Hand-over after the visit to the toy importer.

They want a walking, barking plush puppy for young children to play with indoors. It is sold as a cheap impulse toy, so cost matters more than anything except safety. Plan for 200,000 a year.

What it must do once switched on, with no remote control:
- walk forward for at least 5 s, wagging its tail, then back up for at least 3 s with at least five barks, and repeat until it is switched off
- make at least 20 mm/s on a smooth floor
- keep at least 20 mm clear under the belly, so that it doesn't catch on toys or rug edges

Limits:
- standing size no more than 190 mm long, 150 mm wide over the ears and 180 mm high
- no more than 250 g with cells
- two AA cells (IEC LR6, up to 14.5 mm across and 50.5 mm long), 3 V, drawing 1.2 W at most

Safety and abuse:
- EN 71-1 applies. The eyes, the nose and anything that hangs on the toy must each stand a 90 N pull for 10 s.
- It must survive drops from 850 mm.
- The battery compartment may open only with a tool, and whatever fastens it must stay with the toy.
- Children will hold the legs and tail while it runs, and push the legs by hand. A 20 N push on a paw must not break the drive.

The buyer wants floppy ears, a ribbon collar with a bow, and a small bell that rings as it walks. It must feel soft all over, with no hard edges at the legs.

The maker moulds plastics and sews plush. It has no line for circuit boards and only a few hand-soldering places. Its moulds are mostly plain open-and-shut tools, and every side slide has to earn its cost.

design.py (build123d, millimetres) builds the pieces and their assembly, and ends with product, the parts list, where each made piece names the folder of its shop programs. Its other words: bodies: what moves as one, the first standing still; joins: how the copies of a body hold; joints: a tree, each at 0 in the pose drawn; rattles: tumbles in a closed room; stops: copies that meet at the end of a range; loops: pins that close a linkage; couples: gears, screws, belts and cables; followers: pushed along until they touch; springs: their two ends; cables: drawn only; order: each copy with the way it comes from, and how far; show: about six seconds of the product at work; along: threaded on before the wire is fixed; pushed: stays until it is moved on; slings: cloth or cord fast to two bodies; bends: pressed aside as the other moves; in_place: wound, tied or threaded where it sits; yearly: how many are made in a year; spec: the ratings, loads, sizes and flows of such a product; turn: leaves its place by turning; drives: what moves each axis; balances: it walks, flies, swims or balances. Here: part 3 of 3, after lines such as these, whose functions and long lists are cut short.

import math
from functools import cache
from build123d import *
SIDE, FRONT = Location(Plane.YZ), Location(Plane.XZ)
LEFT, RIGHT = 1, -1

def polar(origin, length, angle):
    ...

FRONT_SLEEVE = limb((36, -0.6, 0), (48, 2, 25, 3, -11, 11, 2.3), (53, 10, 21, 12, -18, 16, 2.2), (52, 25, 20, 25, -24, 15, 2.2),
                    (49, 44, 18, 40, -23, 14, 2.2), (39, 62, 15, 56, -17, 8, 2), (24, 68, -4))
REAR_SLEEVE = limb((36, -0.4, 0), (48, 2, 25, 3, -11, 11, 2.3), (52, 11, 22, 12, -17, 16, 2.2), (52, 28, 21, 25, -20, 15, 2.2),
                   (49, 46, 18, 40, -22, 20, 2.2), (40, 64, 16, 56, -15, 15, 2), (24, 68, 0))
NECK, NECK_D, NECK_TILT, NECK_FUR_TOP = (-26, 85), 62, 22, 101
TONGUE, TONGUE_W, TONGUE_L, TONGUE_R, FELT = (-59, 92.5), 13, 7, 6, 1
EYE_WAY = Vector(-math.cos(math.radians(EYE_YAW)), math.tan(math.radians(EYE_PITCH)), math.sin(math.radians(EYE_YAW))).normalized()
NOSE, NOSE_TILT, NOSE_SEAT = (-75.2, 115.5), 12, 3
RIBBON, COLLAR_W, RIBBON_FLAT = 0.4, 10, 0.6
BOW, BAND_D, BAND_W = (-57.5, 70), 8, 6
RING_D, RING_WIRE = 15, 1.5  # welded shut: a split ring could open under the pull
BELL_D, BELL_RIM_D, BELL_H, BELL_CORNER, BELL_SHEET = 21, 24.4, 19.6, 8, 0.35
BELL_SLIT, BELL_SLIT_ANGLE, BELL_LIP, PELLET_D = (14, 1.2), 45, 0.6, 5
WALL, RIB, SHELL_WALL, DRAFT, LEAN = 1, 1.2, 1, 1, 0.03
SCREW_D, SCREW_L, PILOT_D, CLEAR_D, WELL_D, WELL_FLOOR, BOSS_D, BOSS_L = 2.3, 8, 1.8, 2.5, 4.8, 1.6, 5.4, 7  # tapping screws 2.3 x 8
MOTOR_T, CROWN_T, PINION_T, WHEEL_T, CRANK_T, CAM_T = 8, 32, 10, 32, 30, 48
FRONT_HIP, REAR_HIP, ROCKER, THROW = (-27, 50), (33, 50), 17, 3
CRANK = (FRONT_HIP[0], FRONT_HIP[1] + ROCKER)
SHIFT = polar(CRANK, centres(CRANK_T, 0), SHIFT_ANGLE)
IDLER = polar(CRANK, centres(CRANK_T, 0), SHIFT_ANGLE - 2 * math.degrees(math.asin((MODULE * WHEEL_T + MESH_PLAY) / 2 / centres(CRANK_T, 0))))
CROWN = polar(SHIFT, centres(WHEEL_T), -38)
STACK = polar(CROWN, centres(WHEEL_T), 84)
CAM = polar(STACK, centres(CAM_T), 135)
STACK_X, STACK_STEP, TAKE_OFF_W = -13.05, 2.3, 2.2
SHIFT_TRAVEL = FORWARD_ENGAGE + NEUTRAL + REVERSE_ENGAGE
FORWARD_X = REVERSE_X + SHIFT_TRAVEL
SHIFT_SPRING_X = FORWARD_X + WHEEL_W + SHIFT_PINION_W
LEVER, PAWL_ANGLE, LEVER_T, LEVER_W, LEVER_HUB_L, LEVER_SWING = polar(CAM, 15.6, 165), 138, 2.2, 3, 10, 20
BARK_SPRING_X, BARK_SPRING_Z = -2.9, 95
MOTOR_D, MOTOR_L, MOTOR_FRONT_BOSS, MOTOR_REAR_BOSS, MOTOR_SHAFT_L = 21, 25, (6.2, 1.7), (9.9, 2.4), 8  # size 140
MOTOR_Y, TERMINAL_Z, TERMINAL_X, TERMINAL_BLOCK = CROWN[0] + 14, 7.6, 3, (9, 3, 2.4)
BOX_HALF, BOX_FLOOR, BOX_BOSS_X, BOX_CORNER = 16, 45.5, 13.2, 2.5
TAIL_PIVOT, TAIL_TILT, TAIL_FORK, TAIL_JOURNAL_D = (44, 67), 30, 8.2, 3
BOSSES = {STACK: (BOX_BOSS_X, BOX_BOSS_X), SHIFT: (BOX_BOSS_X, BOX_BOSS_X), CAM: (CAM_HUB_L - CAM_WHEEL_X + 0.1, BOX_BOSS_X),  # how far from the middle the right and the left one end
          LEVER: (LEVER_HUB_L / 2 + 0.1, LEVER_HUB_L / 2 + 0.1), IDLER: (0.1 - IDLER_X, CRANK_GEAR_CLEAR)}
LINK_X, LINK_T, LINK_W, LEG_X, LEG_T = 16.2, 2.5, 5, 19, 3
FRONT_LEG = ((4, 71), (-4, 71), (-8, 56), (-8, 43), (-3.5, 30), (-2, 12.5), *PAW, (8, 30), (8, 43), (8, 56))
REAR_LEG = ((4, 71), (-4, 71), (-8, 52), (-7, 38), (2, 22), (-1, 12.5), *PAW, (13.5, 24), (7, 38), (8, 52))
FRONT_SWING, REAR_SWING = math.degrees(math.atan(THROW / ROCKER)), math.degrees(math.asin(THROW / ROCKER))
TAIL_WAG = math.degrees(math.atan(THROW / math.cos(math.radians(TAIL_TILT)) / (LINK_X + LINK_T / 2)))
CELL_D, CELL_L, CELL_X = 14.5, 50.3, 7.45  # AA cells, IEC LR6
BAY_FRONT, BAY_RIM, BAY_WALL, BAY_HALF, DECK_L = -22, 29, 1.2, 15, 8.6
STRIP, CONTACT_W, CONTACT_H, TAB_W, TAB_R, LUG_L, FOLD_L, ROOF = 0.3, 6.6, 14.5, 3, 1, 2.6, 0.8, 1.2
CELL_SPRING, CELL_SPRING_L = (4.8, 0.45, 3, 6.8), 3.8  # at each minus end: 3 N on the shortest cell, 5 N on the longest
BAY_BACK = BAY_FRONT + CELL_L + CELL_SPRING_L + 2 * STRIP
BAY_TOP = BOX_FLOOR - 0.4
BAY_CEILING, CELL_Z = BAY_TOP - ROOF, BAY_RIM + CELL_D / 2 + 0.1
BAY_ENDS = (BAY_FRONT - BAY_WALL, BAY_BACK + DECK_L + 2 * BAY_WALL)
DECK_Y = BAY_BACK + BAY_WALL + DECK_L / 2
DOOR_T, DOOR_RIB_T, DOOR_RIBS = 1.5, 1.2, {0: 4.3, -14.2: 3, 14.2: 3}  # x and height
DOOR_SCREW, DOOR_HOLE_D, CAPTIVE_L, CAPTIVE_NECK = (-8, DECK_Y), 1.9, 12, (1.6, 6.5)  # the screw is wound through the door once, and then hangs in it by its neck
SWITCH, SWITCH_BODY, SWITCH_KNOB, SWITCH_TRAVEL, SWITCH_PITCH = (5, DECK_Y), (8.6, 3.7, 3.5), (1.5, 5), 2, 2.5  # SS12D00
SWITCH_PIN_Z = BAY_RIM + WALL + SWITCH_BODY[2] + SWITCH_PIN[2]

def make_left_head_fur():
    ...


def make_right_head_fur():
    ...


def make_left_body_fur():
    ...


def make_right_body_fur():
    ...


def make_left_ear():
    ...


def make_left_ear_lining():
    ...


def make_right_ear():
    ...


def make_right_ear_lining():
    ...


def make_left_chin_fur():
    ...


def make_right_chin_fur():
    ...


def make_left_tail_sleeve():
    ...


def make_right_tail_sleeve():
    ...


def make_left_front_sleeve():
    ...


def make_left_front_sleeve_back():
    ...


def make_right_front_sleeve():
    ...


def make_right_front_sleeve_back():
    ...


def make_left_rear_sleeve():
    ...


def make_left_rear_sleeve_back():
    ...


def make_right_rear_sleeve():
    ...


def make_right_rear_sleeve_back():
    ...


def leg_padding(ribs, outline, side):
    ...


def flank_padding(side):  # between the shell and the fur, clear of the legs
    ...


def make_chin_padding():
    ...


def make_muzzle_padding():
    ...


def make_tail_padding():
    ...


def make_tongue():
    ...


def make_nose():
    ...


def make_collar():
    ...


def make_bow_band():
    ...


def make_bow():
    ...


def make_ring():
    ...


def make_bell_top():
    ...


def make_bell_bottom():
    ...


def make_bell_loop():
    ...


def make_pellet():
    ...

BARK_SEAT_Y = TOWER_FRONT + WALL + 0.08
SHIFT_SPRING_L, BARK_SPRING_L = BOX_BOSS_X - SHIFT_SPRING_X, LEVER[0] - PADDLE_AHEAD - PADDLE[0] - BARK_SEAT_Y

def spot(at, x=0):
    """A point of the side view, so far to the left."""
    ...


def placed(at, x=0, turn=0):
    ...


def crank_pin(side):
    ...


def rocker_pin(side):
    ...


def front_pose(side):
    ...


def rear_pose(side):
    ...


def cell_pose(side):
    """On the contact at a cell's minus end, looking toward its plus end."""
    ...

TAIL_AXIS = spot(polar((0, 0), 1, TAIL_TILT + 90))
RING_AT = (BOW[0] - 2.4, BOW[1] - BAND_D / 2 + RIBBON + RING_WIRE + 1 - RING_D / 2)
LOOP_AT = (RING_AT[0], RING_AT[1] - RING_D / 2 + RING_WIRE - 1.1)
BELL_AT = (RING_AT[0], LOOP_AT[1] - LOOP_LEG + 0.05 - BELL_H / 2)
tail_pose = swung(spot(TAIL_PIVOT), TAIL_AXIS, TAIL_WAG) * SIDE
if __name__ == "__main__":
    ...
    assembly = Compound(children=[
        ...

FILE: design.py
        Location(spot(NOSE), (-NOSE_TILT, 0, 0)) * FRONT * make_nose(),  # Nose-1
        SIDE * make_left_body_fur(),  # Left body fur-1
        SIDE * make_right_body_fur(),  # Right body fur-1
        SIDE * make_left_head_fur(),  # Left head fur-1
        SIDE * make_right_head_fur(),  # Right head fur-1
        SIDE * make_left_chin_fur(),  # Left chin fur-1
        SIDE * make_right_chin_fur(),  # Right chin fur-1
        Location(spot(TONGUE)) * make_tongue(),  # Tongue-1
        FRONT * make_left_ear(),  # Left ear-1
        FRONT * make_left_ear_lining(),  # Left ear lining-1
        FRONT * make_right_ear(),  # Right ear-1
        FRONT * make_right_ear_lining(),  # Right ear lining-1
        front_pose(LEFT) * FRONT * make_left_front_sleeve(),  # Left front sleeve-1
        front_pose(LEFT) * FRONT * make_left_front_sleeve_back(),  # Left front sleeve back-1
        front_pose(RIGHT) * FRONT * make_right_front_sleeve(),  # Right front sleeve-1
        front_pose(RIGHT) * FRONT * make_right_front_sleeve_back(),  # Right front sleeve back-1
        rear_pose(LEFT) * FRONT * make_left_rear_sleeve(),  # Left rear sleeve-1
        rear_pose(LEFT) * FRONT * make_left_rear_sleeve_back(),  # Left rear sleeve back-1
        rear_pose(RIGHT) * FRONT * make_right_rear_sleeve(),  # Right rear sleeve-1
        rear_pose(RIGHT) * FRONT * make_right_rear_sleeve_back(),  # Right rear sleeve back-1
        tail_pose * make_left_tail_sleeve(),  # Left tail sleeve-1
        tail_pose * make_right_tail_sleeve(),  # Right tail sleeve-1
        front_pose(LEFT) * FRONT * leg_padding(FRONT_SLEEVE, FRONT_LEG, LEFT),  # Left front padding-1
        front_pose(RIGHT) * FRONT * leg_padding(FRONT_SLEEVE, FRONT_LEG, RIGHT),  # Right front padding-1
        rear_pose(LEFT) * FRONT * leg_padding(REAR_SLEEVE, REAR_LEG, LEFT),  # Left rear padding-1
        rear_pose(RIGHT) * FRONT * leg_padding(REAR_SLEEVE, REAR_LEG, RIGHT),  # Right rear padding-1
        SIDE * flank_padding(LEFT),  # Left flank padding-1
        SIDE * flank_padding(RIGHT),  # Right flank padding-1
        SIDE * make_chin_padding(),  # Chin padding-1
        tail_pose * make_tail_padding(),  # Tail padding-1
        SIDE * make_muzzle_padding(),  # Muzzle padding-1
        Location(spot(NECK), (NECK_TILT, 0, 180)) * Location((-RIBBON_FLAT / 2, 0, 0)) * make_collar(),  # Collar-1
        Location(spot(BOW)) * FRONT * make_bow(),  # Bow-1
        placed((BOW[0] - 1, BOW[1])) * make_bow_band(),  # Bow band-1
        Location(spot(RING_AT)) * FRONT * make_ring(),  # Ring-1
        placed(LOOP_AT) * make_bell_loop(),  # Bell loop-1
        Location(spot(BELL_AT)) * make_bell_top(),  # Bell top-1
        Location(spot(BELL_AT), (180, 0, 0)) * make_bell_bottom(),  # Bell bottom-1
        Location(spot((BELL_AT[0], BELL_AT[1] - BELL_H / 2 + BELL_SHEET + PELLET_D / 2))) * make_pellet(),  # Pellet-1
    ])


# ================================================================ the product
PINK, RED = "#f9c4d2 fabric", "#d81820 fabric"
TO_LEFT, TO_RIGHT, AHEAD, BEHIND, ABOVE, BELOW = [1, 0, 0], [-1, 0, 0], [0, -1, 0], [0, 1, 0], [0, 0, 1], [0, 0, -1]
SIDES = (("Left", LEFT, 1), ("Right", RIGHT, 2))
LEGS = [(f"{name} {end}", name, side) for name, side, _ in SIDES for end in ("front", "rear")]
PANELS = ("sleeve", "sleeve back")
TAIL_WAY = list(Vector(*spot(polar((0, 0), 1, TAIL_TILT))).rotate(Axis((0, 0, 0), TAIL_AXIS), TAIL_WAG))
TERMINAL_Y, LUG_Y = MOTOR_Y + MOTOR_L + 5.4, BAY_BACK + TAB_R + LUG_L - 0.8


def made(material, finish, *names, **more):
    return {name: {"folder": name.lower().replace(" ", "_").replace("-", "_"), "material": material, "finish": finish, **more} for name in names}


def both(*names):
    return [f"{side} {name}" for name in names for side in ("Left", "Right")]


def hinge(name, at, on="frame", **more):
    return {"name": name, "type": "hinge", "on": on, "moves": name, "at": at, "axis": TO_RIGHT, **more}


def mesh(follows, teeth, drive, drive_teeth, *between):
    return {"follows": follows, "drive": drive, "ratio": -drive_teeth / teeth, "between": list(between)}


def put(way, travel, *copies):
    return {"put": list(copies), "from": list(way), "travel": travel}


def built_aside(name, first, *steps, way, travel):
    return [{"group": name, "steps": [{"put": first}, *steps]}, put(way, travel, "@" + name)]


def lead(colour, side, *start):
    """From the battery box in a loop behind the gearbox, in through its notch and up to the motor."""
    z, back = BOX_FLOOR + 1.8, BAY_ENDS[1] + 5
    loop = [([side * 3.5, back - 5, z], BEHIND), ([side * 8, back, z], [side, 0, 0]), ([side * 12, back - 4, z + 0.3], AHEAD), ([side * 9, DECK_Y + 0.5, z + 4], ABOVE),
            ([side * 4, TERMINAL_Y + 3.5, CROWN[1] + 3], ABOVE), ([side * TERMINAL_X, TERMINAL_Y, CROWN[1] + TERMINAL_Z], AHEAD)]
    return {"d": 1, "finish": f"{colour} plastic", "through": [["frame", at, way] for at, way in (*start, *loop)]}


def eye_way(side, sign=1):
    return [sign * side * EYE_WAY.Z, sign * EYE_WAY.X, sign * EYE_WAY.Y]


product = {
    "name": "Walking, barking plush puppy",
    "yearly": 200000,
    "pieces": {
        **made("fabric", PINK, *both("head fur", "body fur", "chin fur", "ear", "ear lining", "front sleeve", "front sleeve back", "rear sleeve", "rear sleeve back", "tail sleeve")),
        **made("felt", "#f58fb0 felt", "Tongue"),
        **made("fabric", RED, "Collar", "Bow", "Bow band"),
        **made("ABS", "black plastic", "Eye", "Nose"),
        "Ring": {"bought": "welded steel ring 12 mm inside, 1.5 mm wire", "material": "steel", "finish": "nickel", "grams": 0.6},
        **made("steel DC01", "#c8101c paint", "Bell bottom"),
        **made("steel DC01", "#c8101c paint", "Bell top", set=True),
        **made("steel C45", "#c8101c paint", "Bell loop"),
        **made("PP", "#e6e8ee plastic", *both("body shell", "head shell", "front leg", "rear leg"), "Link", "Tail hub", "Tail core"),
        **made("ABS", "white plastic", *both("gearbox half"), "Battery door", "Reed holder"),
        **made("ABS", "white plastic", "Battery box", set=True),
        **made("acetal (POM)", "#f4f1e6 plastic", "Motor pinion", "Crown gear", "Take-off pinion", "Compound gear", "Shifting gear", "Reverse idler", "Crank gear",
               "Clutch hub", "Cam wheel", "Mode cam", "Shift yoke", "Bark lever", "Crank"),
        **made("PVC", "#eeeeea plastic", "Bellows", flexible=True),  # the soft toy grade, 80 Shore A: it gives 0.12 N a millimetre
        **made("spring steel", "steel", "Shift spring", "Bark spring", "Tail spring"),
        **made("spring steel", "nickel", "Cell spring"),
        **made("steel DC01", "nickel", "End contact", "Bridge contact", set=True),
        **made("steel C45", "steel", "Crankshaft"),
        **made("cold-heading steel C10C", "steel", "Knurled shaft"),
        "Shaft": {"bought": "ISO2338 2x30"},
        "Screw": {"bought": "TAPPING 2.3x8"},
        "Cell": {"bought": "CELL AA", "grams": 23},
        "Pellet": {"bought": "BALL 5", "rattles": True},
        "Motor": {"bought": "brushed DC motor size 140, 3 V 1 W, at most 0.4 A stalled", "material": "steel", "finish": "zinc steel", "grams": 12},
        "Motor rotor": {"bought": "brushed DC motor size 140, 3 V 1 W, at most 0.4 A stalled", "material": "steel", "finish": "steel", "grams": 5},
        "Capacitor": {"bought": "ceramic disc capacitor 100 nF 50 V", "material": "ceramic", "finish": "#c9822e plastic", "grams": 0.1},
        "Switch": {"bought": "slide switch SS12D00, 0.5 A 50 V", "material": "steel", "finish": "nickel", "grams": 0.3},
        "Switch slider": {"bought": "slide switch SS12D00, 0.5 A 50 V", "material": "PA6", "finish": "black plastic", "grams": 0.05},
        "Reed": {"bought": "squeaker reed 7.3 x 10", "material": "PS", "finish": "white plastic", "grams": 0.25},
        "Eye washer": {"bought": "large washer ISO 7093 M3", "material": "steel", "finish": "zinc steel", "grams": 0.35},
        "Captive screw": {"bought": "captive tapping screw 2.3 x 12 with a waisted shank", "material": "steel", "finish": "zinc steel", "grams": 0.4,
                          "threads": [{"male": True, "d": SCREW_D, "pitch": -1, "from": [0, 0, -CAPTIVE_NECK[1]], "to": [0, 0, -CAPTIVE_L]}]},
        "Fuse": {"bought": "resettable PTC fuse MF-R040, 0.4 A hold, 60 V", "material": "PA6", "finish": "#d9b23a plastic", "grams": 0.25},
        **{f"{name} padding": {"bought": "polyester fibrefill", "material": "foam", "finish": "white fabric", "grams": grams}
           for name, grams in (*((leg, 0.6) for leg, _, _ in LEGS), ("Tail", 0.7), ("Muzzle", 0.2), ("Chin", 0.05))},
        **{name: {"bought": "bonded polyester wadding", "material": "foam", "finish": "white fabric", "grams": 0.6} for name in both("flank padding")},
    },
    "bodies": {
        "frame": [f"{name}-1" for name in (*both("gearbox half", "body shell", "head shell", "body fur", "head fur"), "Battery box", "Motor")],
        "crank": ["Crankshaft-1", "Clutch hub-1", "Crank gear-1", "Crank-1", "Crank-2"],
        "shifting gear": ["Shifting gear-1"],
        "idler": ["Reverse idler-1"],
        "crown": ["Knurled shaft-1", "Crown gear-1", "Take-off pinion-1"],
        "rotor": ["Motor rotor-1", "Motor pinion-1"],
        **{f"timing gear {k}": [f"Compound gear-{k}"] for k in (1, 2, 3)},
        "mode cam": ["Cam wheel-1", "Mode cam-1"],
        "yoke": ["Shift yoke-1"],
        "bark lever": ["Bark lever-1"],
        **{f"{leg.lower()} leg": [f"{leg} {part}-1" for part in ("leg", *PANELS, "padding")] for leg, _, _ in LEGS},
        "left link": ["Link-1"],
        "right link": ["Link-2"],
        "tail": [f"{name}-1" for name in ("Tail hub", "Tail spring", "Tail core", *both("tail sleeve"), "Tail padding")],
        "switch": ["Switch slider-1"],
        "ring": ["Ring-1"],
        "bell": ["Bell loop-1", "Bell top-1", "Bell bottom-1", "Pellet-1"],
    },
    "joins": [
        ["Motor pinion-1", "Motor rotor-1", "press"],
        *[[copy, "Knurled shaft-1", "press"] for copy in ("Crown gear-1", "Take-off pinion-1")],
        *[[f"Shaft-{k + 1}", "Right gearbox half-1", "press"] for k in range(len(BOSSES))],
        *[[copy, "Crankshaft-1", "press"] for copy in ("Clutch hub-1", "Crank-1", "Crank-2")],
        *[["Tail spring-1", copy, "press"] for copy in ("Tail hub-1", "Tail core-1")],
        ["Battery box-1", "Switch-1", "stake"],
        *[[contact, "Battery box-1", "stake"] for contact in ("End contact-1", "End contact-2", "Bridge contact-1")],  # their tabs are folded over
        *[[a, b, "solder"] for a, b in (("Capacitor-1", "Motor-1"), ("Fuse-1", "End contact-1"), ("Fuse-1", "Switch-1"), ("Cell spring-1", "Bridge contact-1"),
                                        ("Cell spring-2", "End contact-2"))],
        *[[copy, "Reed holder-1", "glue"] for copy in ("Reed-1", "Bellows-1")],
        ["Bell top-1", "Bell bottom-1", "crimp"],
        *[[f"{leg} {part}-1", f"{name} body fur-1", "sew"] for leg, name, _ in LEGS for part in PANELS],
        *[[f"{leg} sleeve-1", f"{leg} {part}-1", "sew"] for leg, _, _ in LEGS for part in ("sleeve back", "leg")],
        *[[f"{name} body fur-1", "Battery box-1", "glue"] for name, _, _ in SIDES],
        *[[f"{name} head fur-1", f"Eye-{k}", "glue"] for name, _, k in SIDES],
        *[[f"{name} {a}-1", f"{name} {b}-1", "sew"] for name, _, _ in SIDES
          for a, b in (("head fur", "body fur"), ("ear", "ear lining"), ("ear lining", "head fur"), ("chin fur", "body fur"), ("tail sleeve", "body fur"))],
        *[[f"{a}-1", f"{b}-1", "sew"] for a, b in (*(both(part) for part in ("body fur", "head fur", "chin fur", "tail sleeve")), *zip(2 * ["Tongue"], both("chin fur")),
                                                   *zip(2 * ["Collar"], both("body fur")), ("Bow band", "Collar"), ("Bow", "Bow band"))],
    ],
    "joints": [
        hinge("crank", spot(CRANK)),
        hinge("idler", spot(IDLER)),
        hinge("crown", spot(CROWN)),
        hinge("rotor", spot((MOTOR_Y, CROWN[1])), axis=BEHIND),
        *[hinge(f"timing gear {k + 1}", spot(at, STACK_X + k * STACK_STEP)) for k, at in enumerate((STACK, CROWN, STACK))],
        hinge("mode cam", spot(CAM)),
        hinge("yoke", spot(CAM, FORWARD_X), type="slide", range=[0, SHIFT_TRAVEL]),
        hinge("shifting gear", spot(SHIFT, FORWARD_X), on="yoke"),  # it turns and slides on its own shaft, between the yoke and its spring
        hinge("bark lever", spot(LEVER), range=[0, LEVER_SWING + 1]),
        *[joint for name, side, _ in SIDES for joint in (
            hinge(f"{name.lower()} front leg", spot(crank_pin(side), side * LEG_X), on="crank"),
            hinge(f"{name.lower()} link", spot(crank_pin(-side), side * LINK_X), on="crank"),
            hinge(f"{name.lower()} rear leg", spot(REAR_HIP, side * LEG_X)))],
        hinge("tail", spot(TAIL_PIVOT), axis=TAIL_AXIS, range=[-2 * TAIL_WAG - 1, 1]),
        hinge("switch", [*SWITCH, BAY_RIM + WALL], type="slide", range=[0, SWITCH_TRAVEL]),
        hinge("ring", spot((RING_AT[0], BOW[1] - BAND_D / 2 + RIBBON + RING_WIRE / 2)), slack=True),
        hinge("bell", spot(LOOP_AT), on="ring", slack=True),
    ],
    "stops": [{"joint": "switch", "at": at, "between": ["Switch slider-1", "Switch-1"]} for at in (0, SWITCH_TRAVEL)],
    "loops": [loop for name, side, _ in SIDES for loop in (
        {"between": [f"{name.lower()} front leg", "frame"], "type": "slot", "at": spot(FRONT_HIP, side * LEG_X), "axis": TO_RIGHT, "along": spot(polar((0, 0), 1, 90 + side * FRONT_SWING))},
        {"between": [f"{name.lower()} link", f"{name.lower()} rear leg"], "at": spot(rocker_pin(side), side * LINK_X), "axis": TO_RIGHT})],
    # These are the meshes of walking. To back, the shifting gear leaves the crank gear and drives the idler's wheel, 1 to 1
    "couples": [
        mesh("shifting gear", PINION_T, "crank", CRANK_T, "Shifting gear-1", "Crank gear-1"),
        mesh("idler", PINION_T, "crank", CRANK_T, "Reverse idler-1", "Crank gear-1"),
        mesh("crown", PINION_T, "shifting gear", WHEEL_T, "Crown gear-1", "Shifting gear-1"),
        mesh("rotor", MOTOR_T, "crown", CROWN_T, "Motor pinion-1", "Crown gear-1"),
        mesh("timing gear 1", WHEEL_T, "crown", PINION_T, "Compound gear-1", "Take-off pinion-1"),
        mesh("timing gear 2", WHEEL_T, "timing gear 1", PINION_T, "Compound gear-2", "Compound gear-1"),
        mesh("timing gear 3", WHEEL_T, "timing gear 2", PINION_T, "Compound gear-3", "Compound gear-2"),
        mesh("mode cam", CAM_T, "timing gear 3", PINION_T, "Cam wheel-1", "Compound gear-3"),
    ],
    "followers": [
        {"joint": "yoke", "between": ["Shift yoke-1", "Mode cam-1"], "toward": 1},
        {"joint": "bark lever", "between": ["Bark lever-1", "Mode cam-1"], "toward": 1},
        {"joint": "tail", "between": ["Tail hub-1", "Link-1"], "pushed": True},
    ],
    "springs": [
        {"copy": "Shift spring-1", "from": ["shifting gear", spot(SHIFT, SHIFT_SPRING_X)], "to": ["frame", spot(SHIFT, BOX_BOSS_X)]},
        *[{"copy": f"Cell spring-{k}", "from": ["frame", list(cell_pose(side).position)], "to": ["frame", list((cell_pose(side) * Pos(0, 0, CELL_SPRING_L)).position)]}
          for _, side, k in SIDES],
        {"copy": "Bark spring-1", "from": ["frame", spot((BARK_SEAT_Y, BARK_SPRING_Z), BARK_SPRING_X)],
         "to": ["bark lever", spot((BARK_SEAT_Y + BARK_SPRING_L, BARK_SPRING_Z), BARK_SPRING_X)]},
    ],
    "bends": [["Bellows-1", "Bark lever-1"]],
    "slings": [*[[f"{leg} {part}-1", "frame", f"{leg.lower()} leg"] for leg, _, _ in LEGS for part in PANELS], *[[f"{name}-1", "frame", "tail"] for name in both("tail sleeve")]],
    "drives": [{"joint": "crank", "by": ["Motor-1", "Motor rotor-1"], "rated": 0.013, "peak": 0.044, "speed": 580}],  # 0.5 and 1.7 mN m, 3,700 rpm, 38.4 to 1 at 68%
    "balances": True,
    # One rail: two AA cells in series over the bridge contact, 3 V, 0.15 A walking and at most 0.4 A stalled. From the plus contact the current passes the fuse,
    # which trips on a short, and the slide switch, which is drawn off and is the only stop. A red lead takes it to the motor, a black one back to the
    # minus contact. Both are 28 AWG, 65 long and soldered; their slack lies in the rump. No driver, brake, encoder or sensor.
    "cables": [
        lead("red", LEFT, ([SWITCH[0] - SWITCH_PITCH, DECK_Y, SWITCH_PIN_Z], ABOVE), ([SWITCH[0] - SWITCH_PITCH, DECK_Y, BAY_CEILING], ABOVE)),
        lead("black", RIGHT, ([-CELL_X, LUG_Y, BAY_TOP + STRIP + 0.5], BEHIND), ([-CELL_X + 3, DECK_Y + 1, BAY_TOP + 1.2], BEHIND)),
    ],
    "order": [
        {"put": ["Right gearbox half-1"]},
        put(TO_LEFT, 35, *[f"Shaft-{k + 1}" for k in range(len(BOSSES))]),  # pressed to the floors of their holes, so that they stand square
        *built_aside("crown shaft", ["Knurled shaft-1"], put(TO_RIGHT, 10, "Take-off pinion-1"), way=TO_LEFT, travel=35),
        *[put(TO_LEFT, 30, copy) for copy in ("Compound gear-1", "Compound gear-2", "Compound gear-3", "Cam wheel-1", "Mode cam-1", "Crown gear-1")],
        # The motor comes with its leads soldered on
        *built_aside("motor", ["Motor-1", "Motor rotor-1"], put(AHEAD, 10, "Motor pinion-1"), put(BELOW, 15, "Capacitor-1"), way=TO_LEFT, travel=30),

        # Until the box is shut the cam stands at backing, with the pawl down: both springs are then at their longest, and the shift spring lies wholly on its shaft
        *built_aside("lever", ["Bark lever-1"], put(AHEAD, 10, "Bark spring-1"), way=TO_LEFT, travel=35),
        *[put(TO_LEFT, 20, copy) for copy in ("Reverse idler-1", "Shift yoke-1", "Shifting gear-1", "Shift spring-1")],
        *built_aside("squeaker", ["Reed holder-1"], put(AHEAD, 15, "Bellows-1"), put(BEHIND, 15, "Reed-1"), way=TO_LEFT, travel=35),
        *built_aside("tail", ["Tail hub-1"], *[put(TAIL_WAY, 10, copy) for copy in ("Tail spring-1", "Tail core-1")], way=TO_LEFT, travel=35),
        # The crankshaft comes in its bearing in the left half; the clutch hub is pressed home against the crank. Teeth, cam, clutch and bearings are greased first
        *built_aside("left half", ["Left gearbox half-1"], *built_aside("crankshaft", ["Crank-1"], put(TO_RIGHT, 10, "Crankshaft-1"), way=TO_LEFT, travel=40),
                     *[put(TO_RIGHT, 35, copy) for copy in ("Crank gear-1", "Clutch hub-1")], way=TO_LEFT, travel=40),
        put(TO_LEFT, 25, "Screw-1", "Screw-2", "Screw-3"),
        put(TO_RIGHT, 15, "Crank-2"),  # a jig sets it 180 degrees from the other
        # The leads are soldered to the battery box while it lies beside the gearbox; then it goes onto its pegs
        *built_aside("battery box", ["Battery box-1"], put(BELOW, 25, "End contact-1"),
                     *built_aside("bridge", ["Bridge contact-1"], put(BEHIND, 8, "Cell spring-1"), way=BELOW, travel=25),
                     *built_aside("minus contact", ["End contact-2"], put(AHEAD, 8, "Cell spring-2"), way=BELOW, travel=25),
                     put(ABOVE, 25, "Switch-1", "Switch slider-1"), put(ABOVE, 20, "Fuse-1"), way=BELOW, travel=25),
        # Each side is fitted facing up, and is shut in by its shell and three screws before the work is turned over
        *[put([side, 0, 0], 45, *copies) for name, side, k in SIDES[::-1]
          for copies in ([f"Link-{k}"], [f"{name} front leg-1", f"{name} rear leg-1"], [f"{name} body shell-1"], [f"Screw-{n}" for n in (6 + 2 * k, 7 + 2 * k, 11 + k)])],
        put(TO_LEFT, 40, "Screw-4", "Screw-5"),
        *built_aside("right head", ["Right head shell-1"], put(eye_way(RIGHT), 15, "Eye-2"), *[put(eye_way(RIGHT, -1), 12, copy) for copy in ("Eye washer-2", "Screw-15")],
                     way=TO_RIGHT, travel=40),
        put(TO_LEFT, 20, "Nose-1"),
        *built_aside("left head", ["Left head shell-1"], put(eye_way(LEFT), 15, "Eye-1"), *[put(eye_way(LEFT, -1), 12, copy) for copy in ("Eye washer-1", "Screw-14")],
                     way=TO_LEFT, travel=40),
        put(TO_LEFT, 40, "Screw-6", "Screw-7"),
        *[put([side, 0, 0], 30, f"{name} flank padding-1") for name, side, _ in SIDES],
        # The skin is sewn whole, turned, pulled over the shells, buttoned round the eyes and closed by a last seam; here it goes on panel by panel
        *[put([side, 0, 0], 55, f"{name} body fur-1") for name, side, _ in SIDES],
        put(AHEAD, 25, "Muzzle padding-1"),
        *[put([side, 0, 0], 50, f"{name} head fur-1") for name, side, _ in SIDES],
        *[put(BELOW, 65, *[f"{leg} {part}-1" for leg, _, _ in LEGS]) for part in ("padding", *PANELS)],
        put(spot(polar((0, 0), 1, 65)), 70, "Tail padding-1"),
        *[put([side, 0, 0], 30, f"{name} {part}-1") for name, side, _ in SIDES for part in ("tail sleeve", "ear lining", "ear")],
        {"put": ["Collar-1"], "in_place": "tied"},  # laid round the neck and stitched shut
        *[put(AHEAD, 30, copy) for copy in ("Chin padding-1", "Left chin fur-1", "Right chin fur-1", "Tongue-1", "Bow-1")],
        # The bell's loop is passed through the welded ring before its feet are spread
        *built_aside("bell", ["Bell top-1", "Ring-1"], {"put": ["Bell loop-1"], "in_place": "opened"}, put(BELOW, 20, "Pellet-1"), put(BELOW, 15, "Bell bottom-1"), way=BELOW, travel=30),
        {"put": ["Bow band-1"], "in_place": "wound"},  # round the bow and through the ring
        put(BELOW, 25, "Cell-1", "Cell-2"),
        {"put": ["Battery door-1"], "turn": {"at": [0, BAY_ENDS[0] - 0.1, BAY_RIM - DOOR_T], "axis": TO_RIGHT, "angle": 7}, "path": [[0, 3, -0.4], [0, 0, -20]]},
        put(BELOW, 15, "Captive screw-1"),  # it is wound through the door first, and comes with it
    ],
    "show": [{"move": {"switch": SWITCH_TRAVEL}, "seconds": 0.8}, {"move": {"crank": 2220}, "seconds": 3.9, "steady": True}, {"move": {"switch": 0}, "seconds": 0.8}],
    "spec": {"use": "toy, indoor", "drop_mm": 850, "size": [180, None, 160],
             "volts": 3, "watts": 1.2, "grams": 180,
             "loads": [{"on": copy, "newtons": 90, "way": way} for copy, way in (("Nose-1", AHEAD), ("Eye-1", eye_way(LEFT)), ("Bell top-1", BELOW))]},  # EN 71-1: a pull for 10 s, with the head held
}
